**Hand-over after the customer visit: four-axis SCARA robot arm with gripper**

The customer supplies handling units to machine builders, who bolt them into their own lines beside machining centres. They want a SCARA arm with a gripper that carries trays between stations. They will take 500 a year.

**Work**
- Reach 850 mm. The tool axis must also come in to 310 mm from the base axis.
- Carry 20 kg at the end of the arm, gripper included. The heaviest tray is 6 kg.
- Trays are held by a flange 70 mm wide, 8 mm thick and 180 to 200 mm long. They must arrive centred.
- Swing ±120° at the base, move 250 mm vertically and turn the tray through 180°. Some trays lie 200 mm below the top of the stand.
- Lightly loaded, lift at 1 m/s and swing at 250°/s.
- Return to a taught place within ±0.05 mm.

**Surroundings**
- Indoors, 5 to 40 °C, in coolant mist. Mist must stay off the guides, and grease off the trays.
- If power or air fails, the load must neither sink nor fall.
- If the control fails, the arm must be stopped mechanically just past its range.

**Fits into**
- The stand has four M12 threads on a 200 mm square.
- Servo amplifiers for 200 V motors, and a 24 V supply, stand in a separate cabinet. Air comes at 0.5 MPa in 6 mm tube.
- Two people with a hoist fit it: 75 kg at most.
- Machine builders service it on site, so motors, cables and gripper must come off with hand tools.

**Money and making**
- Works cost: about €11,000 without the cabinet.
- We build small automation machinery. Tooling has to pay back within two years of this volume, which rules out large dies for metal parts. Assembly is by two fitters at a bench.

## Design

### What 20 kg at 850 mm asks for

The load cases are full load at full reach, a light load at full speed, loss of power or air, and a runaway into the end stops. Full load and full speed together would overload the elbow's bearing. The controller is therefore told the load, and limits speeds and ramps so that inertia puts at most 150 N on the vertical shaft. On 20 kg that is 7.5 m/s².

Links of 525 and 325 mm give the 850 mm. With the elbow folded to 153° the tool axis comes in to √(525² + 325² − 2·525·325·cos 27°) = 278 mm.

### Choices that set the layout

| Question | Taken | Rejected, and why |
|---|---|---|
| Shoulder and elbow gears | Strain wave units, 81:1, each with its crossed roller bearing | Planetary gears: one arcminute of backlash is 0.25 mm at 850 mm |
| Lift and roll | One shaft that is both ball screw and spline, with two driven nuts | Separate screw and spline: a second long shaft and a yoke to keep clean |
| Roll reduction | Two belt stages, 18 to 64 teeth each, 12.6:1 | One stage: 227 teeth at 5 mm pitch is a 361 mm pulley in an arm 134 mm wide |
| Cables to the outer arm | Corrugated conduit outside, with a swivel over the elbow | Through the joints: the motor shafts fill the reducers' centres |
| Shoulder end stop | Honeycomb crush blocks | Urethane: see below |

### Motors against loads

| Axis | Needed | Given, rated / peak |
|---|---|---|
| Shoulder | 7.5 m/s² at 0.85 m is 8.8 rad/s²; × about 30 kg m² (estimate) = 265 N m | 2.4 × 81 × 0.75 = 146, taken as 140 / 400 N m |
| Elbow | 150 N × 0.325 m = 49 N m, plus the arm's own inertia | 1.3 × 81 × 0.75 = 79, taken as 75 / 175 N m |
| Lift | 20 kg and about 3 kg of shaft: 226 N | 1.3 × 1.8 × 2π / 0.025 × 0.85 = 500, taken as 495 / 1,450 N |
| Roll | About 0.2 kg m² (estimate): 21 N m gives 105 rad/s², a half turn in 0.35 s | 0.64 × 12.6 × 0.9 = 7.3, taken as 7 / 21 N m |

The elbow's bearing is the tightest. It carries about 134 N m at rest (estimate). With the shaft down, 150 N acts about 0.65 m below it and adds 98 N m. That makes 232 of the 258 N m allowed. The shoulder's bearing sees about 550 of 850 N m (estimate).

The second roll belt pulls 21 N m / 50.9 mm = 412 N. It is 15 mm wide, for a working pull of 540 N. In proportion, 12 mm would carry 432 N, with hardly any margin.

### Folding the elbow past its own arm

The second roll belt lies under the outer arm's floor, in a nose cover that hangs down to height 367 mm. The inner arm's top is at 397 mm. At 153° the nose comes within 62 mm of the inner arm's centreline, where a plain arm would be about 74 mm half-wide. So the inner arm has a waist of 49 mm half-width above a ledge at 365 mm.

### Stopping a runaway

At 288°/s, or 5.03 rad/s, the loaded arm holds ½ × 30 × 5.03² = 380 J. Urethane stores up to about 5 J/cm³, so it would need 76 cm³. Each place beside the shoulder has room for a block of 30 × 50 × 24 mm, or 36 cm³. Honeycomb that folds at 28 MPa over 1,400 mm² pushes with 39 kN, and takes 510 J in 13 mm. It works once and is then replaced. That leaves no margin: rotor and wave generator, at 81 times the speed, add about 90 J (estimate), and the motor's 400 N m another 40 J. The blow also puts about 2 kN on the shaft, not 150 N. Before release, the blocks need a longer, softer crush. The blocks are met at 140.5°, just past the ±140° range, and stand on a 7075-T6 wedge held by four M10 screws. The elbow stops on a steel plug and a striker in a urethane ring. Each lift bumper stores 3.3 cm³ × 5 J/cm³ = 17 J, which 23 kg at 1.2 m/s use up before nut and rotor are counted, so it must grow.

### Nothing sinks, nothing drops

The shaft sinks if either nut is free, so the lift and roll motors both have spring-applied brakes. The lift brake holds 1.9 × 1.8 × 2π / 0.025 = 860 N, against 226 N.

Each jaw's cylinder pulls 412 mm² × 0.5 MPa = 206 N. Detented valves and check valves keep the jaws shut, and a spring-applied lock on each rod holds another 245 N. Two racks and a pinion couple the jaws, so the tray stays centred. Ramped fingers slide under the flange, so its weight doesn't hang on friction. A sprung clear pad presses it down with 2 × 11 mm × 4.3 N/mm = 95 N.

### Keeping mist off the shaft

A urethane bellows covers the shaft above and below the arm. Each moving end sits on a ring with a sealed bearing, so roll doesn't twist it. At 1.2 m/s one bellows gives off about 6 l/s of air, which the other takes in through two 24 mm vents in the outer arm's floor.

### Materials and processes at 500 a year

| Pieces | Material | Process, and what it asks of the shape |
|---|---|---|
| Base, inner arm, outer arm frame | A356 | Sand cast and milled: draft of 1.5° or more, 2.5 mm of stock |
| Collar, pulleys, cartridge, bellows rings | 6061-T6 | Turned, holes and grooves milled |
| Main cover halves, nose cover | ABS V0 | Injection moulded, 2.5 to 3 mm walls |
| Mast, wing, valve plate | S355 | Laser-cut and bent, 4 mm |
| Panels | DC01 | Laser-cut, powder coated |
| Lids, hood, tray, shelf | Stainless 304 | Laser-cut, bent where needed |
| Gripper plates, corner posts, bars, jaws | 6061-T6 | Milled from plate and bar |
| Fingers | Stainless 304 | Laser-cut, ramp ground |
| Stop collars, tool hub, countershaft | C45 | Turned |
| Panes, pad | Polycarbonate | Routed |

The inner arm is a closed box for stiffness. Milling it from solid would start with about 26 kg of aluminium and still couldn't make the closed rooms. Sand patterns also suit the tooling limit. The cost is chills at the thick places.

Motors, reducers, the shaft with its nuts, belts, bearings, bellows, conduit, valves, cylinders and rail guides are bought. To hold the works cost, elbow and lift share a motor size, and lift and roll share a motor plate.

### Hoses and leads

Power, signal and air enter at the base's rear and rise through the conduit. Valve and sensor cables are tied along it, and cross near the swivel's axis so that its turning doesn't pull them. A leaning mast carries the regulator, and a wing on it anchors the hoses before they loop to the top of the shaft.

### Building and servicing it

Shoulder motor and reducer are joined on the bench, lowered into the base and bolted through the collar. The inner arm follows, then the outer arm with its elbow drive, then nuts, belts and shaft. Leads are plugged into the motors before the base is closed. Once the upper bellows is drawn off the main cover's neck, the cover's halves slide off sideways with the conduit in place. The hand comes off at one clamped hub once its tubes, its sensor plug and the hub's catch screw are released. Pins through reamed holes reset shoulder, elbow and roll.

### Check against the brief

| Target | Verdict |
|---|---|
| Reach 850 mm, in to 310 mm | Met by the tool axis: 850 and 278 mm. Close in, the gripper and its hoses clear the column and the inner arm only at some roll angles; these are to be tested |
| 20 kg with gripper, 6 kg tray | Not shown yet: by estimate the hand leaves 7 kg, only 1 kg to spare. To be weighed |
| Flange 70 wide, 180 to 200 long | Met: 172 to 218 mm, coupled jaws |
| Swing ±120°, lift 250 mm, turn 180° | Met: ±140°, 300 mm, 260°, of which the roll's buffers, not drawn yet, may take 80° |
| 200 mm below the stand's top | Met: the fingers reach 249 mm below the foot |
| 1 m/s and 250°/s, lightly loaded | Lift met: 1.2 m/s. Swing missed at full reach: the drive gives 288°/s, but at 250°/s the empty hand pulls 13 kg × 4.36² × 0.85 m = 210 N, over the 150 N limit. The hand must come down to 9 kg, or bearing and shaft be worked out for 210 N |
| ±0.05 mm | To be tested |
| Mist and grease; 5 to 40 °C | To be tested. Heat: the motors' temperature under the closed cover has to be worked out for air at 40 °C. Coolant can craze ABS and polycarbonate, so their grades must be matched to the customer's |
| Power or air lost | Brakes, check valves and rod locks provided; to be tested |
| Control fails | Missed for shoulder and lift: crush blocks and bumpers must change as worked out above. They, the shoulder's and elbow's bearings and the elbow ring are then to be tested. Missed for the roll: it has no mechanical stop, and a runaway there would wind up the hoses. Before release it needs buffered stops that halt it within the 260°, because the hoses meet the outer arm just beyond, and that still leave the 180° asked for. They are to be proved at full roll speed and full load |
| Four M12 on 200 mm; 200 V, 24 V and air | Met: 16 mm holes on a 200 mm square, 200 V motors, 24 V brakes and valves, 6 mm air unions |
| 75 kg | Budget 60 kg; the pieces add up to about 67 kg (estimate). To be weighed |
| Service with hand tools | Met with keys and spanners, except for the shoulder motor. Missed there: the robot must first come off its stand, which takes the hoist. Before release, this motor must be made to come out with the robot in place. The model doesn't have this change yet, and it still lacks the roll's buffered stops |
| €11,000; tooling paid back in two years | Not costed; both sums are due before release. Sand castings, shared motors and laser-cut sheet serve both; the three cover moulds count against the payback |

Trade-offs I accept: full load moves more slowly than the axis speeds. The outside hoses cut the roll from ±360° to 260°. In some arm positions the conduit's swivel reaches its stops and the conduit itself has to bend; its life is to be tested. A runaway at full load uses up a crush block, and the axes must be checked and reset after it.

Not accepted: such a runaway may also bend the shaft or dent the shoulder's and elbow's bearings. This stays open until softer blocks are drawn.

design.py (build123d, millimetres) builds the pieces and their assembly, and ends with product, the parts list, where each made piece names the folder of its shop programs. Its other words: bodies: what moves as one, the first standing still; joins: how the copies of a body hold; joints: a tree, each at 0 in the pose drawn; stops: copies that meet at the end of a range; couples: gears, screws, belts and cables; springs: their two ends; cables: drawn only; order: each copy with the way it comes from, and how far; show: about six seconds of the product at work; stands: false if it is held, hung or bolted down; mounted: what a wall, door or bench holds; edge: stands at a table's edge; yearly: how many are made in a year; spec: the ratings, loads, sizes and flows of such a product; drives: what moves each axis; tools: tool points with their payload; unit: two parts of one bought reducer or screw. Part 1 of 5:

FILE: design.py
"""Four-axis SCARA robot, 850 mm reach, 20 kg, with bellows and a two-jaw air gripper."""

import functools
import math
from collections import namedtuple

from build123d import *


# ---------------------------------------------------------------- axes
INNER_LINK, OUTER_LINK = 525, 325
FRONT = -90  # where the inner arm points when J1 is zero
J1_POSE, J2_POSE, J4_POSE = -121, 104, 156
J1_LIMIT, J2_LIMIT, J4_LIMIT = 140, 153, 360
LIFT_UP, LIFT_DOWN, LEAD = 50, 250, 25  # 300 mm of stroke in all: a fold of either bellows works between 1.35 and 16.7 mm, and is solid at 1
JAW_STROKE = 50
SWIVEL_RANGE = (80, 285)  # headings of the conduit's elbow, which keep it off the mast

# ---------------------------------------------------------------- shop standards
PITCH = {3: 0.5, 4: 0.7, 5: 0.8, 6: 1, 8: 1.25, 10: 1.5, 16: 1.5}  # M16 is the fine thread of glands and plugs
CLEAR = {3: 3.4, 4: 4.5, 5: 5.5, 6: 6.6, 8: 9, 10: 11}
HEAD = {3: 5.5, 4: 7, 5: 8.5, 6: 10, 8: 13, 10: 16}  # ISO 4762
COUNTERBORE = {4: 8, 5: 10, 6: 11, 8: 14, 10: 18}
DRAFT, STOCK, LEAD_IN, PRESS = 1.5, 2.5, 0.5, 0.02  # castings' draft and machining stock; chamfer of seats; grip on a bearing's outer ring
SLOPE = math.tan(math.radians(DRAFT))
DIAMOND_SHANK, DIAMOND_LAND, DIAMOND_FLANK = 10, 1, 30  # the relieved pins that clock the collar, both reducers' outputs and the nut bracket

# ---------------------------------------------------------------- bought drives, to catalogue sizes
Servo = namedtuple("Servo", "flange flange_t pilot circle screw shaft reach shoulder_d shoulder length brake key end_screw")
J1_SERVO = Servo(80, 8, 70, 90, 6, 19, 40, 22, 19, 92, 0, 6, 6)  # 750 W
J2_SERVO = Servo(60, 6, 50, 70, 5, 14, 30, 17, 16, 77, 0, 5, 5)  # 400 W
J3_SERVO = J2_SERVO._replace(shoulder=6, brake=39)  # 400 W with brake
J4_SERVO = J3_SERVO._replace(length=55)  # 200 W with brake: the shaft would screw itself down through a free spline nut
ENCODER_H, KEY_LENGTH, KEY_SINK = 22, 12, {5: 3, 6: 3.5}  # keys to DIN 6885
POWER_LEAD, ENCODER_LEAD, BRAKE_LEAD, PLUG_GRIP, PLUG_NOSE = (13, 15), (12, 12), (11, 11), 12, 7  # the leads' plugs
Gear = namedtuple("Gear", "outer ring_h circle screw recess out_d out_h out_circle cup dowel")
J1_GEAR = Gear(170, 33, 158, 6, 140, 135, 51, 122, 102, 6)  # hat type strain wave unit, size 40; its bearing takes 850 N m of tilt
J2_GEAR = Gear(110, 22, 102, 4, 86, 85, 34, 77, 62, 4)  # size 25, 258 N m
GEAR_RATIO, GEAR_SCREWS = 81, 12  # the flexspline stands, and the circular spline is the output
J1_SEAL, J2_SEAL, SEAL_H, SEAL_AT = 32, 28, 6, 7  # SEAL_AT: from the motor's face
SHAFT_D, SHAFT_BORE, SHAFT_LENGTH = 25, 18, 706  # ball screw spline 2525
NUT_BODY, NUT_FLANGE, NUT_CIRCLE, NUT_D, NUT_FACE_CIRCLE = 56, 72, 64, 44, 36
Nut = namedtuple("Nut", "length nose ring flange_t")  # nose: from the flange down to the pulley's face
SPLINE_NUT, SCREW_NUT = Nut(67, 34, 26, 7), Nut(55, 18, 12, 8)
Bearing = namedtuple("Bearing", "bore ring outer width")
BEARING_6002, BEARING_6805 = Bearing(15, 20.4, 32, 9), Bearing(25, 28.8, 37, 7)

# ---------------------------------------------------------------- base
FOOT, FOOT_T, FOOT_CORNER = 236, 22, 16
FOOT_HOLES, FOOT_HOLE_D, FOOT_PINS, FOOT_PIN_D = 200, 16, (62, -106), 6  # four M12 floor bolts, two locating pins
FOOT_RECESS = (22, 5)  # in the sole, round each floor bolt: the fixture's nuts lie there while it is faced
DATUM_W, DATUM_H = 148, 17
COLUMN_D, COLUMN_H, COLUMN_WALL, COLUMN_BLEND = 200, 282, 8, 8
COLUMN_BORE, COLUMN_LIP = J1_GEAR.outer, 24
WINDOW_Z, WINDOW_W, WINDOW_H = 242, 68, 36
HATCH_W, HATCH_H, HATCH_T, HATCH_SCREWS, HATCH_Y = 114, 54, 1.2, 102, -91
HATCH_SEAL, HATCH_SEAL_T, HATCH_GAP = (76, HATCH_H), 2, 1.4  # foam between hatch and column
BOX_W, BOX_Y, BOX_LOW, BOX_WALL = 126, 255, 100, 9  # rear box
BOX_OPENING, BOX_SCREWS, PANEL_W, PANEL_T = 90, 104, 116, 2
PLUG_PANEL, BATTERY_PANEL = (196, 278), (106, 194)  # from and to in height
BOX_WINDOWS, PANEL_GASKET_T, PANEL_GAP = ((204, 268), (112, 186)), 3, 2  # a cast bar lies between the windows; the foam is squeezed to the gap
GLAND_Y, GLAND_FLANGE, GLAND_SCREWS, GLAND_BORE, GLAND_H = 212, 62, 50, 38, 38
SIDE_GLANDS, GLAND_THREAD = ((43, GLAND_Y - 4), (43, GLAND_Y + 21)), 21
FLOOR_D, FLOOR_T, FLOOR_RECESS, FLOOR_CIRCLE = 198, 2, 5, 184
COLLAR_D, COLLAR_H, COLLAR_CIRCLE = 218, 27, 184
COLLAR_BOLT_STEP, COLLAR_DOWEL = 30, 15  # degrees; the notch takes the front bolt's place
RIM_SCREW, RIM_HOLE = (-60, 13), (-68, 16)  # angle and height on the collar's rim
COLLAR_NOTCH_W, COLLAR_NOTCH = 42, 8
COLLAR_SEAT, COLLAR_BORE, FLANGE_T, FLANGE_SPIGOT = 15, 141, 16, 2  # the reducer's seat, and the motor's flange under it
J1_STOP, J1_STOP_W, J1_STOP_RUN, J1_STOP_FOOT, J1_STOP_H = 140.5, 114, (114, 180), 39, 92  # where the buffers are met, and their block on the rear box
J1_STOP_BACK, J1_STOP_REBATE = 185, 8  # above the rebate its back stands out over the conduit gland's flange
J1_STOP_SCREWS, J1_STOP_RIB = ((44, 126), (44, 168)), (33, 32)  # inner face and depth of the ribs that take their threads
J1_BUFFER, J1_BUFFER_X, J1_BUFFER_SCREWS, J1_BUFFER_WEB = (30, 50, 24), 132, 26, 1  # length, height and thickness of the crush blocks; the web is their back plate
J1_LUG = (110, 40)  # reach and width of the arm's lug for the mastering pin
ORIGIN_PIN, J2_ORIGIN_PIN, J1_ORIGIN, J2_ORIGIN, J4_ORIGIN = 4, 8, (104, 135), (50, 50), (35, 0)  # holes that a pin lines up when an axis is mastered

# ---------------------------------------------------------------- inner arm; heights from its underside
ARM_Z, ARM_H, LEDGE, SKIRT, SKIRT_D = 324, 73, 41, 12, 163
SHOULDER_R, ELBOW_R, WAIST = 85, 67, 49
WAIST_RUN = (175, 212, 365, 402)
NOTCH_RUN, NOTCH_Y, NOTCH_H = (104, 158), 72, 63  # their flats meet the J1 buffers
ARM_WALL, NOTCH_WALL, ARM_FLOOR, SHOULDER_WEB, ELBOW_WEB, SPOT_FACE = 8, 16, 6, 11, 52, 1.5
RIB_RUN, CORE_NECKS, CORE_PLUG = (176, 290, 402), (142, 233, 346, 433), 40
SHOULDER_ROOM, ELBOW_ROOM, LID_BOSS, PLUG_SEAT = 140, 94, 18, 24
FLANK_HOLE = (5, 6)  # x and height of the thread for the origin mark
SHOULDER_LID, ELBOW_LID, LID_T = (158, 130), (120, 106), 1.5  # diameter, screw circle
J2_STOP_R, J2_STOP_D, J2_STOP_H, J2_STOP_SUNK, J2_STOP_BOSS = 76, 36, 27.5, 22, (56, 38)  # the plug in the arm
STRIKER_R, STRIKER_HEAD, STRIKER_SHANK = 99, (56, 5), (40, 15.5)  # diameter and height; under the frame, it meets the plug at 153.4 degrees
J2_BUFFER, BUFFER_GRIP, BUFFER_DECK = (76, 16), 1, (150, 24)  # the urethane ring round the shank: 52 cm3, for 100 J; front and top of the floor over it
BUFFER_SWELL = 1  # the ring is so much shorter than its pocket, which it fills once it and the striker are pressed in
PLUG_THREAD = 16  # DIN 908 plugs in both webs: grease goes in there, and a key reaches the motors' end screws

# ---------------------------------------------------------------- outer arm; heights from the frame's underside
FRAME_Z, FRAME_H, FRAME_HALF, FRAME_REAR, FRAME_CORNER, FRAME_DRAFT = 403, 89, 67, -76, 20, 3
FRAME_WALL, FRAME_FLOOR = 6, 8
GEAR_SEAT, DECK, DECK_FRONT, CARTRIDGE_SEAT, SPLINE_SEAT, ROLL_SEAT = 24, 43, 66, 12, 28, 57
LUGS, LUG_Y, LUG_R, LUG_DROP, EAR_T = (27, 192), 71.5, 7.5, 29, 3
NOSE_PAD, NOSE_PAD_HOLES, REAR_PAD = (38, 22), 18, (62, 26, -79)
FRAME_FLANK_HOLE, ROOF_PLUG, ROOF_PLUG_D, ROOF_PLUG_SEAT = (146, 7), (165, 17), 8, (163.2, (0.24, 0.1, 1))  # height of the roof there, and the way it faces
VENT_AT, VENT_D = (270, 26), 24  # two in the floor: through them one bellows takes the 6 l/s that the other gives off
COVER_H, COVER_WALL, COVER_EDGE, COVER_SEAM = 168, 3, 16, 1  # heights of the cover from the frame's rim
COVER_SLOPE = math.tan(math.radians(1))  # draft of its roof and back, from the seam
SEAM_SEAL_T, RIM_SEAL = 1.5, 4  # foam tape between the cover's halves, and inside them on the rim
NECK_D, NECK_TOP, NECK_BLEND = 60, 115, 2
# The cover's slope: height, x of its tip, radius there, half angle of its flanks
ROOF = ((20, 393, 68, 27), (32, 392.5, 67.5, 27), (43, 390, 65, 27), (54, 383, 58, 27), (65, 373, 48, 27), (76, 357, 38, 29), (87, 332, 33, 33),
        (97, 306, 33, 39), (109, 280, 37, 45), (124, 254, 41, 50), (140, 227, 44, 56), (154, 198, 45, 60), (164, 165, 45, 62), (172, 125, 45, 62))
ROOF_BLEND = 45  # from the flanks into the side walls
NOSE_H, NOSE_WALL, NOSE_TOP, NOSE_LOW, NOSE_SPIGOT = 36, 2.5, (60.5, 36), (58.5, 31), 12  # radii at the shaft and the tail
NOSE_EARS = ((-46, 57.5), (-46, -57.5), (-151, 0))  # from the shaft
NOSE_BEAD = (1, 2.5)  # height and length of the bead that keeps the cuff and its clip on the spigot

# ---------------------------------------------------------------- belt drives, to ISO 13050 H5M
BELT_PITCH, BELT_W, BELT_BACK, BELT_LINE, BELT_TOOTH = 5, 12, 1.7, 0.57, 3
GROOVE_R, GROOVE_DEPTH, GROOVE_FLARE, TIP_R = 1.6, 2.16, 6, 0.5
TOOTH_W, SLOT_TRAVEL = 14, 3
OUTPUT_W, PINION_BOSS = 15, 1  # belt and teeth of the second roll stage, which pulls 412 N; the boss holds its side disc off the belt
LIFT_TEETH, ROLL_TEETH = (20, 36), (18, 64)  # both roll stages are alike
J3_MOTOR_X, J4_MOTOR_X, COUNTER_X = 170, 94, 216
PULLEY_H, SIDE_DISC_D, SIDE_DISC_T = 25, 42, 2
PLATE_L, PLATE_W, PLATE_T, PLATE_SLOTS, PLATE_SLOT_Y = 66, 116, 6, (-24, 2), 52
CARTRIDGE_D, CARTRIDGE_H, CARTRIDGE_FLANGE, CARTRIDGE_CIRCLE, CARTRIDGE_NOSE, CARTRIDGE_T = 40, 36, 72, 58, 20, 7
TOOLING_CIRCLE = 80
SPACER_D, SPACER_H, COUNTER_HUB, COUNTER_HUB_D, LIGHTENING, NUT_COUNTERBORE = 19, 15, 19, 28, (22, 58), 9
BRACKET_T, BRACKET_SCREWS, BRACKET_PINS, BRACKET_PIN_D = 14, ((-42, 52), (45, 26)), (-26, 52), 6
STOP_D, STOP_H, BUMPER_T = 46, 16, 5

# ---------------------------------------------------------------- harness plate and conduit
PILLAR_H, PILLARS = 200, (50, 42)
HARNESS_RUN, HARNESS_W, HARNESS_T = (-62, 122), 100, 5
ARM_BOARD, ARM_BOARD_X, BATTERY_BOARD, BOARD_T, BOARD_EDGE, BOARD_SPACER = (56, 62), 88, (70, 34), 1.6, 4, 10
BATTERY_PLUGS, ARM_PLUGS = ((-18, 4), (16, -4)), ((-19, 0), (16, 13), (16, -13))  # where the boards' leads plug in
OUTLET_X, OUTLET_D = 46, 18  # where the air lines leave the cover
SOCKET_D, SOCKET_H, ELBOW_BEND, ELBOW_REACH, ELBOW_POSE = 52, 49, 36, 82, 102
CONDUIT_D, RIB_D, RIB_PITCH, HARNESS_TWIST = 44, 3.5, 7, 135
POST_H, POST_AF, MAST_POSTS, VALVE_POSTS = 16, 10, ((110, 10), (110, 38)), ((-50, 22), (-50, -22))
POST_SLOT, ROOF_POSTS, ROOF_POST, ARM_EARTH = 13, ((28, 42), (28, -42)), (7.1, 10), (-44, 0)
ROOF_GASKET_T, SWIVEL_FLANGE_T = 8, 5  # the roof squeezes the foam to between 5 and 6

# ---------------------------------------------------------------- bellows and the shaft's ends; heights above the floor
SHAFT_Z, FOLD_OUT, FOLD_IN, SKIN, CUFF, BAND_W = 215, 52, 32, 0.5, 11, 8
FOLDS, STACKED_FOLDS, STACKED_PITCH = 20, 13, 1.8  # the lower bellows' lowest folds lie on one another
RING_D, RING_H, RING_LIP, UPPER_RING_Z, LOWER_RING_Z = 72, 14, 2, 887, 256
RACE_TUBE, GLUE_GAP = (28, 1.2), 0.04  # the tubes that shut the rings' bearings in, and the gap round their outer races
TOP_COLLAR_D, TOP_COLLAR_H, TOP_CIRCLE, RACE_BOSS = 70, 18, 50, (28, 2)
SHEET_T, HOSE_PLATE_W, HOSE_PLATE_POSE = 3, 90, -57  # turned so far from the gripper
HOSE_PLATE = ((-172, -24), (-99, -24), (-99, 0), (35, 0), (35, 53), (-12, 53))  # its underside, seen from the side
TOP_FITTINGS, TOP_GLAND, SLEEVE_X = ((-157, -33), (-157, -8), (-157, 17), (-128, -21), (-128, 4)), (-128, 30), 8
TIE_MOUNTS, SPARE_HOLES, KEY_WAY = ((-86, -38), (-48, -38), (-14, -38)), ((-51, -9), (-88, 36)), 9  # a key reaches a screw through KEY_WAY

# ---------------------------------------------------------------- air services on the outer arm
STAND_T = 4  # mast, wing and valve plate
MAST_AT, MAST_LEAN, MAST_H, MAST_W, MAST_FLANGE, MAST_FOOT = (92, 24), 20, 196, 68, 26, 32
REGULATOR_AT, REGULATOR_SCREWS, WING_SCREWS, MAST_STUD = (-6, 155), 18, (158, 184), (20, 84)  # across and up the mast
WING, WING_FLANGE = ((-22, 199), (-175, 205), (-138, 144), (-44, 176)), 55
WING_TAB, WING_GLAND = (-220, -128, 46), (-196, 22)  # the tab's ends and its reach toward the mast's side, and the sleeve's gland on it
TIE_HOLE_D, TIE_SPAN = 6, 11  # the pairs of holes by which the tubes are tied down
VALVE_PLATE_RUN, VALVE_PLATE_H = (-45, 68), 258
MANIFOLD_AT, HAND_VALVE_AT, AIR_ELBOWS = (44, -78), (48, -166), ((58, -198), (36, -246))  # across and down the plate

# ---------------------------------------------------------------- gripper; heights above the floor
BODY_L, BODY_W = 294, 140
LOW_PLATE_Z, LOW_PLATE_T, POST_LENGTH, TOP_PLATE_T = 43, 12, 61, 15
CORNER_POST, CORNER_AT, TIE_Y, TIE_D = (25, 20), (133, 60), 63, 10
SADDLE_T, SADDLE, SADDLE_SCREWS = 12, ((-27, 52), (20, 52), (143, 20)), (88, 20)
HUB_D, HUB_CIRCLE, HUB_PILOT, HUB_DOWEL = 50, 36, (26, 4), 5  # screws, pilot and dowel
CATCH_Z, CATCH_D, SLIT_W, SAW_D = 20, 5.5, 2, 80  # a dog point enters the shaft so far above its end
BAR_RUN, BAR_W, BAR_Z, BAR_T, RAIL_HOLES = (66, 201), 52, 83, 18, (108, 168)  # the size 15 rail is tapped M5 at 60 pitch
DOG_HOLES, DOG_D = (148, 16), 7
BLOCK_X, BLOCK_HOLES = 114, 26  # size 15 profile rail
JAW_T, JAW_TOP, JAW_W, JAW_FOOT_W, JAW_KNEE = 12, 103, 60, 86, (38, 16)
FINGER_Z, FINGER_T, FINGER_L, FINGER_TIP, FINGER_RAMP = 1, 6, 103, 2, 20
WORK = (180, 70, 8)  # the flange by which a load is taken; the nests shut on any that is 172 to 218 long
NEST_T, NEST_AT, NEST_L, NEST_FLARE, NEST_PLAY = 4, 26, 14, (8, 3), 0.4  # NEST_AT: from the finger's tip to the shoulder that grips
CYLINDER_Y, CYLINDER_RUN, CYLINDER_W, CYLINDER_BORE, CYLINDER_HOLES, ROD_Z, LUG_T = -43, (-120, -24), 32, 25, (-106, -38), 78, 8
LOCK_L, LOCK_W = 28, 28  # the rod lock on each cylinder's front
MODULE, PINION_TEETH, PRESSURE_ANGLE, BACKLASH, PINION_W, PINION_PIN = 1, 20, 20, 0.08, 19.8, (8, 20)
RACK_L, RACK_W, RACK_H, RACK_Z, RACK_SCREWS = 66, 12, 16, 58, ((-16, 4), (-16, 12))
PAD_Z, PAD_T, PAD_L, PAD_W, PAD_TAB, PAD_X, PAD_SUNK = 12, 6, 208, 128, (20, 46, 88), 60, 3
PAD_LIFT, BUSH, BUSH_WAY, ROD_PLAY = 5, (8, 10, 10), 8.6, 0.06
SPRING_D, SPRING_WIRE, SPRING_COILS, SPRING_FREE, SPRING_SEATS = 14, 1.6, 7, 40, (2, 5)  # 4.3 N/mm; seats in the pad and the plate
END_COVER_H, END_COVER_T, END_WINDOW, END_SCREWS = 114, 1.5, (56, 23, 60), 96
PANE_Z, PANE_H, PANE_T, PANE_SCREWS = 44, 71, 3, (-9, 9)
LIMITER, LIMITER_FLANGE = (4.2, 6, 3.2), (10, 0.5)  # steel sleeves take the screws' pull, and pad and panes lie free on them
HOOD_AT, HOOD_L, HOOD_W, HOOD_H, HOOD_T, TRAY_T, HOOD_SCREW_Z = (-80, -4), 102, 130, 102, 1.5, 2, 16
SHELF_Z, SHELF_T, SHELF_LEG, SHELF_SCREWS = 277, 3, (-142, -22), (-120, -44)
SHELF = ((-204, 80, 4), (-204, 148, 4), (-46, 148, 10), (-8, 108, 6), (-8, 80, 4))
LOW_FITTINGS, LOW_GLAND = ((-188, 98), (-160, 98), (-132, 98), (-188, 132), (-160, 132)), (-128, 130)
THROTTLE_X, FILTER_X, TUBE_HOLES = 124, 56, (108, 42)
PRESS_NUT_HOLE = 5.4  # for self-clinching M4 nuts
LEAD_HOLE, WAY_D, PURGE_HOLE, PURGE_D = (-50, -30), 14, (36, 38), 4.1

# ---------------------------------------------------------------- heights that follow
COLLAR_TOP = COLUMN_H + COLLAR_H
J1_GEAR_Z = COLUMN_H + COLLAR_SEAT - J1_GEAR.ring_h
J1_MOTOR_Z = J1_GEAR_Z - FLANGE_T
J2_GEAR_Z, J2_MOTOR_Z = FRAME_Z + GEAR_SEAT, FRAME_Z + DECK
J1_OUTPUT, J2_OUTPUT = J1_GEAR_Z + J1_GEAR.out_h - ARM_Z, J2_GEAR_Z - J2_GEAR.out_h - ARM_Z
RIM_Z = FRAME_Z + FRAME_H
J3_MOTOR_Z, J4_MOTOR_Z = RIM_Z + PLATE_T, FRAME_Z + ROLL_SEAT + PLATE_T
LIFT_Z, ROLL_Z = (z - J3_SERVO.shoulder - PULLEY_H for z in (J3_MOTOR_Z, J4_MOTOR_Z))  # lower faces of the motors' pulleys
SPLINE_Z, SCREW_Z, NUT_PULLEY_H = FRAME_Z + SPLINE_SEAT, RIM_Z + BRACKET_T, 21
OUTPUT_Z = SPLINE_Z - SPLINE_NUT.nose - NUT_PULLEY_H
CARTRIDGE_Z = FRAME_Z + CARTRIDGE_SEAT - CARTRIDGE_NOSE
RACE_Z = (CARTRIDGE_Z + 2, CARTRIDGE_Z + 2 + BEARING_6002.width + SPACER_H)
COUNTER_Z = RACE_Z[1] + BEARING_6002.width
LOW_BUMPER_Z, HIGH_BUMPER_Z = OUTPUT_Z - LIFT_UP - BUMPER_T, SCREW_Z - SCREW_NUT.nose + SCREW_NUT.length + LIFT_DOWN
HARNESS_Z = J2_MOTOR_Z + PILLAR_H
HARNESS_TOP = HARNESS_Z + HARNESS_T
POST_TOP, SHAFT_TOP = HARNESS_TOP + POST_H, SHAFT_Z + SHAFT_LENGTH
LOW_PLATE_TOP = LOW_PLATE_Z + LOW_PLATE_T
PAD_TOP = PAD_Z + PAD_T
SPRING_RUN = (PAD_TOP - SPRING_SEATS[0], LOW_PLATE_Z + SPRING_SEATS[1])
TOP_PLATE_Z = LOW_PLATE_TOP + POST_LENGTH
BODY_TOP = TOP_PLATE_Z + TOP_PLATE_T
HUB_Z = BODY_TOP + SADDLE_T
HUB_H = LOWER_RING_Z - RACE_BOSS[1] - HUB_Z
LOWER_TUBE = (LOWER_RING_Z + BEARING_6805.width, LOW_BUMPER_Z - STOP_H)
UPPER_TUBE = (HIGH_BUMPER_Z + BUMPER_T + STOP_H, UPPER_RING_Z + RING_H - BEARING_6805.width)


# ================================================================ sketches and features
CUT, COMMON, LOOSE = Mode.SUBTRACT, Mode.INTERSECT, Mode.PRIVATE
STANDING, HANGING = (Align.CENTER, Align.CENTER, Align.MIN), (Align.CENTER, Align.CENTER, Align.MAX)
ORIGIN, FLIP = [(0, 0)], Rot(180, 0, 0)
SIDE = Plane((0, 0, 0), (1, 0, 0), (0, -1, 0))  # x and z, looking along +y


def polar(radius, angle):
    return radius * math.cos(math.radians(angle)), radius * math.sin(math.radians(angle))


def circle_of(count, diameter, start=0, x=0):
    return [(x + px, py) for px, py in (polar(diameter / 2, start + 360 * k / count) for k in range(count))]


def both_sides(*points):
    return [(x, side * y) for x, y in points for side in (1, -1)]


def four(x, y):
    return both_sides((x, y), (-x, y))


def up(points, z):
    """Places on a face that looks up: a hole or a screw there runs along -z."""
    return [Pos(x, y, z) for x, y in points]


def down(points, z):
    return [Pos(x, y, z) * FLIP for x, y in points]


def facing(way, points):
    """Places on a face that looks along way."""
    return [Location(Plane(point, z_dir=way)) for point in points]


def raised(places, by):
    return [place * Pos(0, 0, by) for place in places]


def outline(*corners):
    """A flat face through corners (x, y), or (x, y, radius) where they are rounded."""
    spots, turns = [Vector(c[0], c[1]) for c in corners], []
    for k, (corner, spot) in enumerate(zip(corners, spots)):
        radius = corner[2] if len(corner) > 2 else 0
        back, on = ((spots[j % len(spots)] - spot).normalized() for j in (k - 1, k + 1))
        half = math.radians(back.get_angle(on)) / 2
        run = radius / math.tan(half)
        turns.append([spot + back * run, spot + (back + on).normalized() * (radius / math.sin(half) - radius), spot + on * run] if radius else [spot])
    edges = []
    for turn, following in zip(turns, turns[1:] + turns[:1]):
        if len(turn) == 3:
            edges.append(Edge.make_three_point_arc(*turn))
        if (following[0] - turn[-1]).length > 1e-6:
            edges.append(Edge.make_line(turn[-1], following[0]))
    return Face(Wire(edges))


def oblong(x0, x1, y0, y1, radius=0):
    return outline((x0, y0, radius), (x1, y0, radius), (x1, y1, radius), (x0, y1, radius))


def centred(length, width, radius=0):
    return oblong(-length / 2, length / 2, -width / 2, width / 2, radius)


def disc(diameter, x=0, y=0):
    return Face(Wire.make_circle(diameter / 2, Plane((x, y, 0))))


def hexagon(across_flats):
    return outline(*circle_of(6, across_flats / math.cos(math.pi / 6)))


def teardrop(r0, r1, x1):
    """Two circles, at the origin and at x1, and the tangents between them."""
    angle, way = math.degrees(math.acos((r0 - r1) / x1)), math.copysign(1, x1)
    (ax, ay), (bx, by) = polar(r0, angle), polar(r1, angle)
    return Face(Wire([Edge.make_three_point_arc((ax, ay), (-way * r0, 0), (ax, -ay)), Edge.make_line((ax, -ay), (x1 + bx, -by)),
                      Edge.make_three_point_arc((x1 + bx, -by), (x1 + way * r1, 0), (x1 + bx, by)), Edge.make_line((x1 + bx, by), (ax, ay))]))


def bent(points, thickness, radius):
    """The section of a bent sheet: one face runs through points, and the metal lies to their left."""
    spots = [Vector(p) for p in points]
    ways = [(b - a).normalized() for a, b in zip(spots, spots[1:])]
    radii = radius if isinstance(radius, tuple) else (radius,) * len(spots)
    near, far = [], []
    for k, spot in enumerate(spots):
        before, after = ways[max(k - 1, 0)], ways[min(k, len(ways) - 1)]
        across = spot + Vector(0, 0, 1).cross(before + after) * (thickness / (1 + before.dot(after)))
        left, inside = before.cross(after).Z > 0, 0 < k < len(ways) and radii[k - 1] > 0
        near.append((spot.X, spot.Y, inside and radii[k - 1] + thickness * left))
        far.append((across.X, across.Y, inside and radii[k - 1] + thickness * (not left)))
    return outline(*near, *far[::-1])


def slab(face, z0, z1, mode=Mode.ADD, plane=Plane.XY):
    return extrude(plane.offset(z0) * face, amount=z1 - z0, dir=plane.z_dir, mode=mode)


def tapered(face, z0, z1, mode=Mode.ADD, plane=Plane.XY, draft=DRAFT, edge=0):
    """An extrusion that narrows by its draft from z0 to z1, where its edge may be rounded."""
    way = plane.z_dir * math.copysign(1, z1 - z0)
    start = plane.offset(z0) * face
    solid = Solid.extrude_taper(start if start.normal_at().dot(way) > 0 else -start, way * abs(z1 - z0), draft)
    if edge:
        solid = solid.fillet(edge, solid.faces().sort_by(Axis((0, 0, 0), way))[-1].edges())
    return solid if mode == LOOSE else add(solid, mode=mode)


def lofted(sections, mode=Mode.ADD, plane=Plane.XY, ruled=True):
    return loft([plane.offset(z) * face for z, face in sections], ruled=ruled, mode=mode)


def turned(*profile, mode=Mode.ADD, at=Location()):
    """A profile of (radius, z) revolved about z."""
    return add(at * Solid.revolve(SIDE * outline(*profile), 360, Axis.Z), mode=mode)


def tube(bore, outside, z0, z1, mode=Mode.ADD, at=Location()):
    return turned((bore / 2, z0), (outside / 2, z0), (outside / 2, z1), (bore / 2, z1), mode=mode, at=at)


def sector(bore, outside, z0, z1, start, end, mode=Mode.ADD):
    return add(Rot(0, 0, start) * Solid.revolve(SIDE * oblong(bore / 2, outside / 2, z0, z1), end - start, Axis.Z), mode=mode)


def boss(places, diameter, height):
    with Locations(*places):
        Cylinder(diameter / 2, height, align=STANDING)


def hole(places, diameter, depth):
    with Locations(*places):
        Cylinder(diameter / 2, depth, align=HANGING, mode=CUT)


def seat(places, diameter, depth):
    """A bore with a lead-in."""
    r = diameter / 2
    for place in places:
        turned((0, 0), (r + LEAD_IN, 0), (r, -LEAD_IN), (r, -depth), (0, -depth), mode=CUT, at=place)


def tapped(places, thread, depth, past=3):
    """A blind thread, drilled so many pitches deeper."""
    hole(places, thread, depth)
    hole(places, thread - PITCH[thread], depth + past * PITCH[thread])


def reamed(places, diameter, depth):
    """A blind hole for a pin, drilled a little deeper."""
    hole(places, diameter, depth)
    hole(places, diameter - 0.2, depth + 1)


def spot_faced(places, diameter):
    """Seats on a cast face, which stands over them."""
    hole(raised(places, 2 * STOCK), diameter, 2 * STOCK)


def counterbored(places, thread, depth, sunk=None):
    hole(places, CLEAR[thread], depth)
    hole(places, COUNTERBORE[thread], sunk or thread + 0.5)


def countersunk(places, thread, depth):
    rim, r = 1.12 * thread + 0.1, CLEAR[thread] / 2  # ISO 10642
    for place in places:
        turned((0, 0), (rim, 0), (r, r - rim), (r, -depth), (0, -depth), mode=CUT, at=place)


def slot(x, y):
    """For an M5 screw, with travel to tension a belt."""
    return Pos(x, y) * centred(CLEAR[5] + SLOT_TRAVEL, CLEAR[5], CLEAR[5] / 2)


def slots(points, z0, z1):
    for x, y in points:
        slab(slot(x, y), z0, z1, CUT)


def keyway(shaft, key, z0, z1):
    slab(oblong(0, shaft / 2 + key - KEY_SINK[key] + 0.3, -key / 2, key / 2), z0, z1, CUT)


def key_seat(shaft, key, z):
    slab(Pos(0, z) * centred(key, KEY_LENGTH, key / 2), shaft / 2 - KEY_SINK[key], shaft, CUT, Plane.YZ)


def pulley_radius(teeth):
    return round(teeth * BELT_PITCH / math.tau - BELT_LINE, 2)


def groove_centres(teeth):
    """Of the groove on +x: the centres of its root and of the tip beside it, and the way across its flank."""
    r, flank, across = pulley_radius(teeth), Vector(polar(1, GROOVE_FLARE)), Vector(polar(1, 90 + GROOVE_FLARE))
    root = Vector(r - GROOVE_DEPTH + GROOVE_R, 0)
    beside = root + across * (GROOVE_R + TIP_R)
    return root, beside + flank * (math.sqrt((r - TIP_R) ** 2 - beside.dot(across) ** 2) - beside.dot(flank)), across


def grooves(teeth, width=TOOTH_W):
    """The grooves of a toothed pulley, from z = 0 up: a round root, flared flanks and rounded tips."""
    (root, tip, across), r = groove_centres(teeth), pulley_radius(teeth)
    crest = tip + tip.normalized() * TIP_R
    with BuildSketch(mode=LOOSE) as groove:
        with BuildLine():
            RadiusArc((r - GROOVE_DEPTH, 0), root + across * GROOVE_R, GROOVE_R)
            Line(root + across * GROOVE_R, tip - across * TIP_R)
            RadiusArc(tip - across * TIP_R, crest, -TIP_R)
            Polyline(crest, (r + 1, crest.Y), (r + 1, 0))
            mirror(about=Plane.XZ)
        make_face()
    with BuildSketch() as sketch:
        with PolarLocations(0, teeth):
            add(groove.sketch)
    extrude(sketch.sketch, amount=width, dir=(0, 0, 1), mode=CUT)


def clamp_screws(outside, heights):
    """Where the screws across a collar's slit bear."""
    return facing((0, 1, 0), [(min((SHAFT_D + outside) / 4 + 1, outside / 2 - 5.25), 7, z) for z in heights])


def slit_clamp(outside, heights, z0, z1, run_out=0):
    places = clamp_screws(outside, heights)
    slit = oblong(SHAFT_BORE / 2 - 3, SHAFT_BORE / 2 - 3 + SAW_D, z0 - run_out, z1 + run_out, run_out)
    slab(slit, -SLIT_W / 2, SLIT_W / 2, CUT, SIDE)
    hole(raised(places, outside), COUNTERBORE[5], outside)
    hole(places, CLEAR[5], 7)
    tapped(places, 5, 24 if outside > 60 else outside)


# ================================================================ hole patterns that two pieces share
def motor_holes(servo, x=0):
    return circle_of(4, servo.circle, 45, x)


def gear_holes(gear):
    return circle_of(GEAR_SCREWS, gear.circle, 180 / GEAR_SCREWS)


def output_holes(gear, x=0):
    return circle_of(GEAR_SCREWS, gear.out_circle, 180 / GEAR_SCREWS, x)


def output_dowel(gear, x=0):
    return [(x + gear.out_circle / 2, 0)]


def board_holes(board):
    return four(board[0] / 2 - BOARD_EDGE, board[1] / 2 - BOARD_EDGE)


def shifted(points, x, y=0):
    return [(px + x, py + y) for px, py in points]


def panel_holes(panel):
    return four(BOX_SCREWS / 2, (panel[1] - panel[0]) / 2 - 12)


def panel_place(panel):
    """A plate on the rear box's gasket: its z points out to the rear, its y up."""
    return Location(Plane((0, BOX_Y + PANEL_GAP, sum(panel) / 2), (-1, 0, 0), (0, 1, 0)))


def on_rim(angle, z):
    return facing(polar(1, angle), [(*polar(COLLAR_D / 2, angle), z)])


COLLAR_HOLES = [polar(COLLAR_CIRCLE / 2, FRONT + a) for a in range(COLLAR_BOLT_STEP, 360, COLLAR_BOLT_STEP)]
COLLAR_PIN = [polar(COLLAR_CIRCLE / 2, COLLAR_DOWEL)]
J1_STOP_HOLES = [(side * x, y) for x, y in J1_STOP_SCREWS for side in (1, -1)]
J1_BUFFER_SEATS = [Rot(0, 0, FRONT + side * J1_STOP) * Location(Plane((J1_BUFFER_X, side * (NOTCH_Y + J1_BUFFER[2]), J1_STOP_H - J1_BUFFER[1] / 2), (side, 0, 0), (0, -side, 0)))
                   for side in (1, -1)]  # on the block, facing the arm's notches
J1_BUFFER_HOLES = both_sides((0, J1_BUFFER_SCREWS / 2))
ARM_TOOLING = both_sides((0, J1_GEAR.out_circle / 2))  # holes for the fixture, under the shoulder's lid
J2_STOP_HOLE, J2_ORIGIN_HOLES = [(INNER_LINK - J2_STOP_R, 0)], both_sides((INNER_LINK - J2_ORIGIN[1], J2_ORIGIN[0]))  # in the inner arm
FLOOR_HOLES, GLAND_HOLES = circle_of(4, FLOOR_CIRCLE, 45), four(GLAND_SCREWS / 2, GLAND_SCREWS / 2)
HATCH_PLACES = facing((0, -1, 0), [(side * HATCH_SCREWS / 2, HATCH_Y, WINDOW_Z) for side in (1, -1)])
PANEL_PLACES = [panel_place(panel) * place for panel in (PLUG_PANEL, BATTERY_PANEL) for place in up(panel_holes(panel), -PANEL_GAP)]
POWER_PLUG, SIGNAL_PLUG, AIR_INLETS, EARTH_STUD = (-26, -13), (26, -13), ((-22, 20), (0, 20)), (24, 20)
PACK_Y, BATTERY_BOARD_Y = -18, 17
PACK_HOLES = [(-32, PACK_Y), (32, PACK_Y)]
LUG_HOLES = both_sides(*((x, LUG_Y) for x in LUGS))
PLATE_HOLES = both_sides(*((x, PLATE_SLOT_Y) for x in PLATE_SLOTS))
CARTRIDGE_HOLES, NUT_HOLES, NUT_FACE_HOLES = circle_of(4, CARTRIDGE_CIRCLE, 45), circle_of(6, NUT_CIRCLE), circle_of(6, NUT_FACE_CIRCLE)
REAR_PLACES = facing((-1, 0, 0), [(REAR_PAD[2], y, FRAME_H - REAR_PAD[1] / 2) for y in (-22, 22)])
NOSE_PLACES = facing((1, 0, 0), [(OUTER_LINK + FRAME_HALF + 1, y, FRAME_H - 10) for y in (-NOSE_PAD_HOLES / 2, NOSE_PAD_HOLES / 2)])
TOP_HOLES, HUB_HOLES = [polar(TOP_CIRCLE / 2, a) for a in (100, 180, -100)], circle_of(4, HUB_CIRCLE, 45)
CORNERS, TIES, PAD_HOLES = four(*CORNER_AT), both_sides((0, TIE_Y)), [(-PAD_X, 0), (PAD_X, 0)]
HUB_PIN, NEST_X = [(-HUB_CIRCLE / 2, 0)], JAW_T - FINGER_L + NEST_AT
GUIDE_HOLES, RAM_HOLES = shifted(four(BLOCK_HOLES / 2, BLOCK_HOLES / 2), BLOCK_X), [(x, CYLINDER_Y) for x in CYLINDER_HOLES]
TRAY_HOLES = both_sides((0, 42))
THROTTLE_HOLES, FILTER_HOLES = both_sides((THROTTLE_X - 19, 12)), both_sides((FILTER_X, 24))
JAW_HOLES, LUG_SCREWS, FINGER_HOLES = (-16, 16), (-14, 14), (-28, 0, 28)
NEST_HOLES = [(NEST_X + NEST_L / 2, y) for y in FINGER_HOLES]
HALF_TURNS = (Location(), Rot(0, 0, 180))  # the right jaw and the left


def end_places(z):
    return [turn * place for turn in HALF_TURNS for place in facing((1, 0, 0), [(BODY_L / 2, y, z) for y in (-END_SCREWS / 2, END_SCREWS / 2)])]


def both_jaws(points):
    return points + [(-x, -y) for x, y in points]


# ================================================================ base
REAR = Plane((0, 0, 0), (-1, 0, 0), (0, 1, 0))  # x and z, looking from behind


def foot_block(z0, z1):
    """A block of the foot's outline, flat at z0, with draft from the parting on its other faces."""
    half, rise, way = FOOT / 2, FOOT / 2 * SLOPE, math.copysign(1, z1 - z0)
    with BuildPart() as block:
        slab(outline((half, -half, FOOT_CORNER), (half + rise, 0), (half, half, FOOT_CORNER),
                     (-half, half, FOOT_CORNER), (-half - rise, 0), (-half, -half, FOOT_CORNER)), -FOOT, FOOT)
        slab(outline((-half, z0), (half, z0), (half, z1), (0, z1 + way * rise), (-half, z1)), -FOOT, FOOT, COMMON, Plane.YZ)
    return block.part


@functools.cache
def base_casting():
    """The base's outside as it leaves the sand, parted through the column's axis."""
    r = COLUMN_D / 2
    with BuildPart() as casting:
        add(foot_block(-STOCK, FOOT_T - 1))
        turned((0, 10), (r + COLUMN_BLEND + 1, 10), (r + COLUMN_BLEND + 1, FOOT_T - 1), (r, FOOT_T - 1, COLUMN_BLEND), (r, COLUMN_H + 10), (0, COLUMN_H + 10))
        tapered(oblong(-BOX_W / 2 - 3, BOX_W / 2 + 3, BOX_LOW - 3, COLUMN_H + 20, 10), 60, BOX_Y, plane=REAR)
        fillet([e for e in casting.edges() if e.center().Y > 60 and BOX_LOW - 9 < e.center().Z < COLUMN_H and abs(math.hypot(e.center().X, e.center().Y) - r) < 0.01], COLUMN_BLEND - 2)
        for side in (1, -1):
            tapered(Pos(side * (HATCH_W / 2 - 8), WINDOW_Z) * centred(15, HATCH_H - 4, 3), 76, -HATCH_Y + 2, plane=SIDE)
        ridge, eaves = COLUMN_H + 5.9, COLUMN_H + 1.2  # the top's stock, with its draft
        slab(outline((-BOX_Y, eaves), (0, ridge), (BOX_Y, eaves), (BOX_Y, ridge + 50), (-BOX_Y, ridge + 50)), -FOOT, FOOT, CUT, Plane.YZ)
    return casting.part


def box_window(z0, z1):
    return oblong(-BOX_OPENING / 2 - 1, BOX_OPENING / 2 + 1, z0, z1, 4)


@functools.cache
def base_core(prints=30):
    """The room in the column and the rear box, on a print that forms the sole"""
    r, bore = COLUMN_D / 2 - COLUMN_WALL, COLUMN_BORE / 2 - STOCK
    low, high = BOX_LOW + BOX_WALL + 3, COLUMN_H - BOX_WALL - 1
    with BuildPart() as core:
        tapered(oblong(BOX_WALL - BOX_W / 2 - 2, BOX_W / 2 - BOX_WALL + 2, low - 3, high, 6), 103, BOX_Y - 13, plane=REAR, edge=4)
        tapered(oblong(-BOX_OPENING / 2 - 3, BOX_OPENING / 2 + 3, low, COLUMN_H - COLUMN_LIP - 2, 6), 60, 106, plane=REAR)
        for side in (1, -1):
            tapered(Pos(side * (J1_STOP_RIB[0] + 20), COLUMN_H) * centred(40, 2 * J1_STOP_RIB[1], 6), 59, J1_STOP_RUN[1] + 2, CUT, REAR, edge=4)
        for z0, z1 in BOX_WINDOWS:
            tapered(box_window(z0, z1), BOX_Y - 20, BOX_Y + prints, plane=REAR)
        add(foot_block(-STOCK, -prints))
        for x, y in four(FOOT_HOLES / 2, FOOT_HOLES / 2):
            tapered(disc(FOOT_RECESS[0], x, y), -STOCK, FOOT_RECESS[1])
        turned((0, -2 * STOCK), (bore, -2 * STOCK), (bore, FOOT_T - 4), (r, FOOT_T + 8, 6), (r, COLUMN_H - COLUMN_LIP - 10, 6), (bore, COLUMN_H - COLUMN_LIP),
               (bore, COLUMN_H + prints), (0, COLUMN_H + prints))
    return core.part


def datum_face():
    return oblong(-DATUM_W / 2, DATUM_W / 2, -12, DATUM_H, 5.5)


def hatch_seats():
    return [Pos(side * (HATCH_W / 2 - 6), WINDOW_Z) * centred(26, HATCH_H + 14, 5.5) for side in (1, -1)]


def window_face():
    return Pos(0, WINDOW_Z) * centred(WINDOW_W, WINDOW_H, 6)

def make_base():
    with BuildPart() as base:
        add(base_casting())
        add(base_core(), mode=CUT)
        slab(centred(2 * FOOT, 3 * FOOT), 0, COLUMN_H, COMMON)
        seat(up(ORIGIN, COLUMN_H), COLUMN_BORE, COLUMN_LIP + 4)
        tapped(up(COLLAR_HOLES, COLUMN_H), 8, 19)
        reamed(up(COLLAR_PIN, COLUMN_H), BRACKET_PIN_D, 12)
        hole(up([(0, GLAND_Y)], COLUMN_H), GLAND_BORE, 20)
        hole(up(shifted(GLAND_HOLES, 0, GLAND_Y), COLUMN_H), 4, 15)
        tapped(up(SIDE_GLANDS, COLUMN_H), 16, GLAND_THREAD)
        tapped(up(J1_STOP_HOLES, COLUMN_H), 10, 22)
        hole(down(ORIGIN, 0), FLOOR_D + 2, FLOOR_RECESS)
        tapped(down(FLOOR_HOLES, FLOOR_RECESS), 4, 8)
        hole(down(four(FOOT_HOLES / 2, FOOT_HOLES / 2), 0), FOOT_HOLE_D, FOOT_T + 4)
        hole(down([FOOT_PINS, (-FOOT_PINS[0], FOOT_PINS[1])], 0), FOOT_PIN_D, FOOT_T + 4)
        slab(datum_face(), FOOT / 2 - 1, FOOT, CUT, SIDE)
        for face in hatch_seats():
            slab(face, -HATCH_Y, FOOT, CUT, SIDE)
        slab(window_face(), 80, FOOT, CUT, SIDE)
        hole(HATCH_PLACES, 4, 18)
        tapped(PANEL_PLACES, 4, 7)
    return base.part


def stop_foot(rear=J1_STOP_BACK):
    return oblong(-J1_STOP_W / 2, J1_STOP_W / 2, J1_STOP_RUN[0], rear, 3)


def stop_wedge():
    """Its flanks lie a buffer's thickness off the arm's notches at either end of the swing."""
    half_angle, rear = math.radians(180 - J1_STOP), J1_STOP_BACK
    apex = (NOTCH_Y + J1_BUFFER[2]) / math.sin(half_angle)
    half = (rear - apex) * math.tan(half_angle)
    return outline((0, apex, 1.5), (half, rear, 1.5), (-half, rear, 1.5))


def make_j1_stop():
    """Stands on the rear box, and carries a buffer for either end of the swing."""
    with BuildPart() as stop:
        slab(stop_foot(J1_STOP_RUN[1]), 0, J1_STOP_REBATE)
        slab(stop_foot(), J1_STOP_REBATE, J1_STOP_FOOT)
        slab(stop_wedge(), J1_STOP_FOOT, J1_STOP_H)
        counterbored(up(J1_STOP_HOLES, J1_STOP_FOOT), 10, J1_STOP_FOOT, 9)
        tapped([seat * place for seat in J1_BUFFER_SEATS for place in up(J1_BUFFER_HOLES, 0)], 4, 8.5, past=2)
    return stop.part


def collar_notch():
    y, half = COLLAR_NOTCH - COLLAR_D / 2, COLLAR_NOTCH_W / 2
    return outline((6 - half, y, 9), (half - 6, y, 9), (half + 18, y - 26), (-half - 18, y - 26))


def make_collar():
    """The adapter plate of J1: the reducer's outer ring is drawn up into it, and centres it in the column."""
    r, ring, bore, c = COLLAR_D / 2, J1_GEAR.outer / 2, COLLAR_BORE / 2, LEAD_IN
    with BuildPart() as collar:
        turned((ring + c, 0), (r - 1, 0), (r, 1), (r, COLLAR_H - 1), (r - 1, COLLAR_H),
               (bore + c, COLLAR_H), (bore, COLLAR_H - c), (bore, COLLAR_SEAT), (ring, COLLAR_SEAT), (ring, c))
        slab(collar_notch(), 0, COLLAR_H, CUT)
        counterbored(up(COLLAR_HOLES, COLLAR_H), 8, COLLAR_H, 9)
        hole(up(gear_holes(J1_GEAR), COLLAR_H), J1_GEAR.screw, COLLAR_H - COLLAR_SEAT)
        hole(down(COLLAR_PIN, 0), BRACKET_PIN_D, COLLAR_H)
        hole(down([polar(*J1_ORIGIN)], 0), ORIGIN_PIN, COLLAR_H)
        tapped(on_rim(*RIM_SCREW), 5, 7)
        hole(on_rim(*RIM_HOLE), 3, 5)
    return collar.part


def make_j1_motor_flange():
    """Closes the reducer from below, and carries the motor and its seal; z = 0 is the motor's face."""
    r, spigot, top, c = J1_GEAR.outer / 2 - 0.5, J1_GEAR.recess / 2 - 0.02, FLANGE_T + FLANGE_SPIGOT, LEAD_IN
    with BuildPart() as flange:
        turned((0, 0), (r - 1, 0), (r, 1), (r, FLANGE_T), (spigot, FLANGE_T), (spigot, top - c), (spigot - c, top), (0, top))
        seat(down(ORIGIN, 0), J1_SERVO.pilot, 4)
        seat(up(ORIGIN, top), J1_SEAL, top - SEAL_AT)
        hole(up(ORIGIN, top), J1_SEAL - 6, top)
        hole(down(gear_holes(J1_GEAR), 0), CLEAR[J1_GEAR.screw], FLANGE_T)
        tapped(down(motor_holes(J1_SERVO), 0), J1_SERVO.screw, 11.5, past=1.5)  # the reducer's grease lies over their floors
    return flange.part


def make_hatch():
    """The small curved cover on the column; its origin lies between its tabs, z outward."""
    crown, knee, wall = COLUMN_D / 2 + HATCH_GAP + HATCH_Y, 45, 24
    peak = knee * math.tan(math.radians(wall))
    radius = (peak - crown) / (1 / math.cos(math.radians(wall)) - 1)
    with BuildPart() as hatch:
        section = bent(((-HATCH_W / 2, 0), (-knee, 0), (0, peak), (knee, 0), (HATCH_W / 2, 0)), HATCH_T, (HATCH_T, round(radius), HATCH_T))
        slab(section, -HATCH_H / 2, HATCH_H / 2, plane=SIDE)
        slab(centred(HATCH_W, HATCH_H, 2), -1, 20, COMMON)
        hole(up([(-HATCH_SCREWS / 2, 0), (HATCH_SCREWS / 2, 0)], HATCH_T), CLEAR[4], HATCH_T)
    return hatch.part


def make_hatch_seal():
    """Stuck on the column, round the window."""
    with BuildPart() as seal:
        tube(COLUMN_D, COLUMN_D + 2 * HATCH_SEAL_T, 0, COLUMN_H)
        slab(Pos(0, WINDOW_Z) * centred(*HATCH_SEAL, 2) - window_face(), 0, FOOT, COMMON, SIDE)
    return seal.part


def make_floor_plate():
    with BuildPart() as plate:
        Cylinder(FLOOR_D / 2, FLOOR_T, align=STANDING)
        hole(up(FLOOR_HOLES, FLOOR_T), CLEAR[4], FLOOR_T)
    return plate.part


def flatted(diameter):
    """A receptacle's thread, or its hole, with the flat that keeps it from turning."""
    return (disc(diameter) & oblong(-diameter, diameter, -diameter, diameter / 2 - 1.2)).face()


def make_plug_panel():
    with BuildPart() as panel:
        slab(centred(PANEL_W, PLUG_PANEL[1] - PLUG_PANEL[0], 5), 0, PANEL_T)
        hole(up(panel_holes(PLUG_PANEL), PANEL_T), CLEAR[4], PANEL_T)
        for place in (POWER_PLUG, SIGNAL_PLUG):
            slab(Pos(*place) * flatted(RECEPTACLE[0] + 0.4), 0, PANEL_T, CUT)
        hole(up(AIR_INLETS, PANEL_T), 12.5, PANEL_T)
        hole(up([EARTH_STUD], PANEL_T), CLEAR[5], PANEL_T)
    return panel.part


def make_battery_cover():
    with BuildPart() as panel:
        slab(centred(PANEL_W, BATTERY_PANEL[1] - BATTERY_PANEL[0], 5), 0, PANEL_T)
        hole(up(panel_holes(BATTERY_PANEL), PANEL_T), CLEAR[4], PANEL_T)
        hole(up([*PACK_HOLES, *shifted(board_holes(BATTERY_BOARD), 0, BATTERY_BOARD_Y)], PANEL_T), CLEAR[3], PANEL_T)
    return panel.part


def make_panel_gasket():
    """One for both plates; y is the height above the floor."""
    with BuildPart() as gasket:
        slab(oblong(-PANEL_W / 2, PANEL_W / 2, BATTERY_PANEL[0], PLUG_PANEL[1], 5), 0, PANEL_GASKET_T)
        for panel, window in zip((PLUG_PANEL, BATTERY_PANEL), BOX_WINDOWS):
            slab(box_window(*window), 0, PANEL_GASKET_T, CUT)
            hole(up(shifted(panel_holes(panel), 0, sum(panel) / 2), PANEL_GASKET_T), CLEAR[4], PANEL_GASKET_T)
    return gasket.part


def bare_board(size):
    with BuildPart() as board:
        slab(centred(*size, 2), 0, BOARD_T)
        hole(up(board_holes(size), BOARD_T), 3.2, BOARD_T)
    return board.part


def make_battery_board():
    return bare_board(BATTERY_BOARD)


def make_arm_board():
    return bare_board(ARM_BOARD)


# ================================================================ inner arm
@functools.cache
def shoulder_core(prints=20):
    """The room over the J1 reducer's screws, round three bosses for the lid"""
    with BuildPart() as core:
        with BuildSketch(mode=LOOSE) as room:
            Circle(SHOULDER_ROOM / 2)
            with PolarLocations(SHOULDER_LID[1] / 2 + 2, 3, 60):
                Circle(LID_BOSS / 2, mode=CUT)
            fillet([v for v in room.vertices() if abs(Vector(v).length - SHOULDER_ROOM / 2) < 0.01 and abs(v.Y) > 0.01], 6)
        tapered(room.face(), ARM_H, SHOULDER_WEB + SPOT_FACE, edge=3)
        tapered(disc(SHOULDER_LID[0]), ARM_H, ARM_H + prints)
    return core.part


def origin_lug():
    return oblong(SKIRT_D / 2 - 10, J1_LUG[0], -J1_LUG[1] / 2, J1_LUG[1] / 2, 3)


def waist_plan(side):
    """The hollow in one flank, over the ledge."""
    x0, x1, x2, x3 = WAIST_RUN
    return outline((x0 - 30, side * (WAIST + 54)), (x1, side * (WAIST - 1), 24), (x2, side * (WAIST - 1), 24), (x3 + 52, side * (WAIST + 54)))


@functools.cache
def arm_casting():
    """The arm's outside as it leaves the sand, parted at the ledge of its waist."""
    plan = teardrop(SHOULDER_R, ELBOW_R, INNER_LINK)
    with BuildPart() as casting:
        tapered(plan, LEDGE, ARM_H)
        for side in (1, -1):
            tapered(waist_plan(side), ARM_H + 1, LEDGE, CUT, edge=3)
        fillet(casting.faces().sort_by(Axis.Z)[-1].edges(), 2.5)
        tapered(plan, LEDGE, 0)
        tapered(disc(SKIRT_D), 0, -SKIRT - STOCK)
        fillet([e for e in casting.edges().filter_by(GeomType.CIRCLE) if abs(e.radius - SKIRT_D / 2) < 0.01], 2)
        tapered(origin_lug(), 0, -SKIRT - STOCK)
        tapered(disc(J1_GEAR.cup - 2), -SKIRT - STOCK, J1_OUTPUT + 3, CUT, edge=3)
    return casting.part


@functools.cache
def arm_core(prints=40):
    """The four rooms of the closed box, each on a neck through the floor, and the room under the elbow, on one print under the arm"""
    (a, b, c), rib, inner, roof = RIB_RUN, ARM_WALL / 2, WAIST - ARM_WALL, ARM_H - ARM_WALL
    side = lambda x: SHOULDER_R - (SHOULDER_R - ELBOW_R) * x / INNER_LINK - ARM_WALL - 1
    with BuildSketch(mode=LOOSE) as shoulder:
        add(oblong(SHOULDER_R / 4, a - rib, NOTCH_WALL - NOTCH_Y, NOTCH_Y - NOTCH_WALL))
        Circle(SHOULDER_ROOM / 2 + ARM_WALL, mode=CUT)
        fillet([v for v in shoulder.vertices() if abs(v.Y) > 1], 6)
    with BuildSketch(mode=LOOSE) as flared:  # it widens with the waist toward the elbow, so that the wall stays even
        add(oblong(b + rib, c - rib, -ELBOW_R, ELBOW_R))
        for flank in (1, -1):
            offset(waist_plan(flank), ARM_WALL - 1, mode=CUT)
        corners = flared.vertices().group_by(Axis.X)
        fillet(corners[0] + corners[-1], 8)
    rooms = [(shoulder.face(), roof), (oblong(c + rib, INNER_LINK - 66, -58, 58, 10), roof)]
    for x0, x1, upper in ((a + rib, b - rib, oblong(a + rib, b - rib, -inner, inner, 8)), (b + rib, c - rib, flared.face())):
        rooms += [(upper, roof), (outline((x0, -side(x0), 8), (x1, -side(x1), 8), (x1, side(x1), 8), (x0, side(x0), 8)), LEDGE - ARM_WALL)]
    with BuildPart() as core:
        for face, top in rooms:
            tapered(face, ARM_FLOOR, top, edge=4)
        fillet(core.edges().group_by(Axis.Z)[0], 3)
        tapered(disc(J2_STOP_BOSS[0], J2_STOP_HOLE[0][0]), ARM_H, ARM_H - J2_STOP_BOSS[1], CUT, edge=3)
        for x in CORE_NECKS:
            tapered(disc(CORE_PLUG - 4, x), 0, ARM_FLOOR + 1)
        tapered(disc(ELBOW_ROOM, INNER_LINK), 0, ELBOW_WEB - SPOT_FACE, edge=3)
        tapered(oblong(CORE_NECKS[0] - CORE_PLUG / 2 - 4, INNER_LINK + ELBOW_ROOM / 2 + 6, -ELBOW_ROOM / 2 - 6, ELBOW_ROOM / 2 + 6, 50), 0, -prints)
    return core.part


def arm_notches():
    return [outline((NOTCH_RUN[0] + 8, side * NOTCH_Y, 11), (NOTCH_RUN[1] - 6, side * NOTCH_Y, 11), (NOTCH_RUN[1] + 22, side * (NOTCH_Y + 30)), (NOTCH_RUN[0] - 20, side * (NOTCH_Y + 30))) for side in (1, -1)]


def lid_holes(lid, x=0):
    return circle_of(3, lid[1], 60, x)


def flank_place():
    x, z = FLANK_HOLE
    return facing((0, 1, 0), [(x, SHOULDER_R - 1, z)])
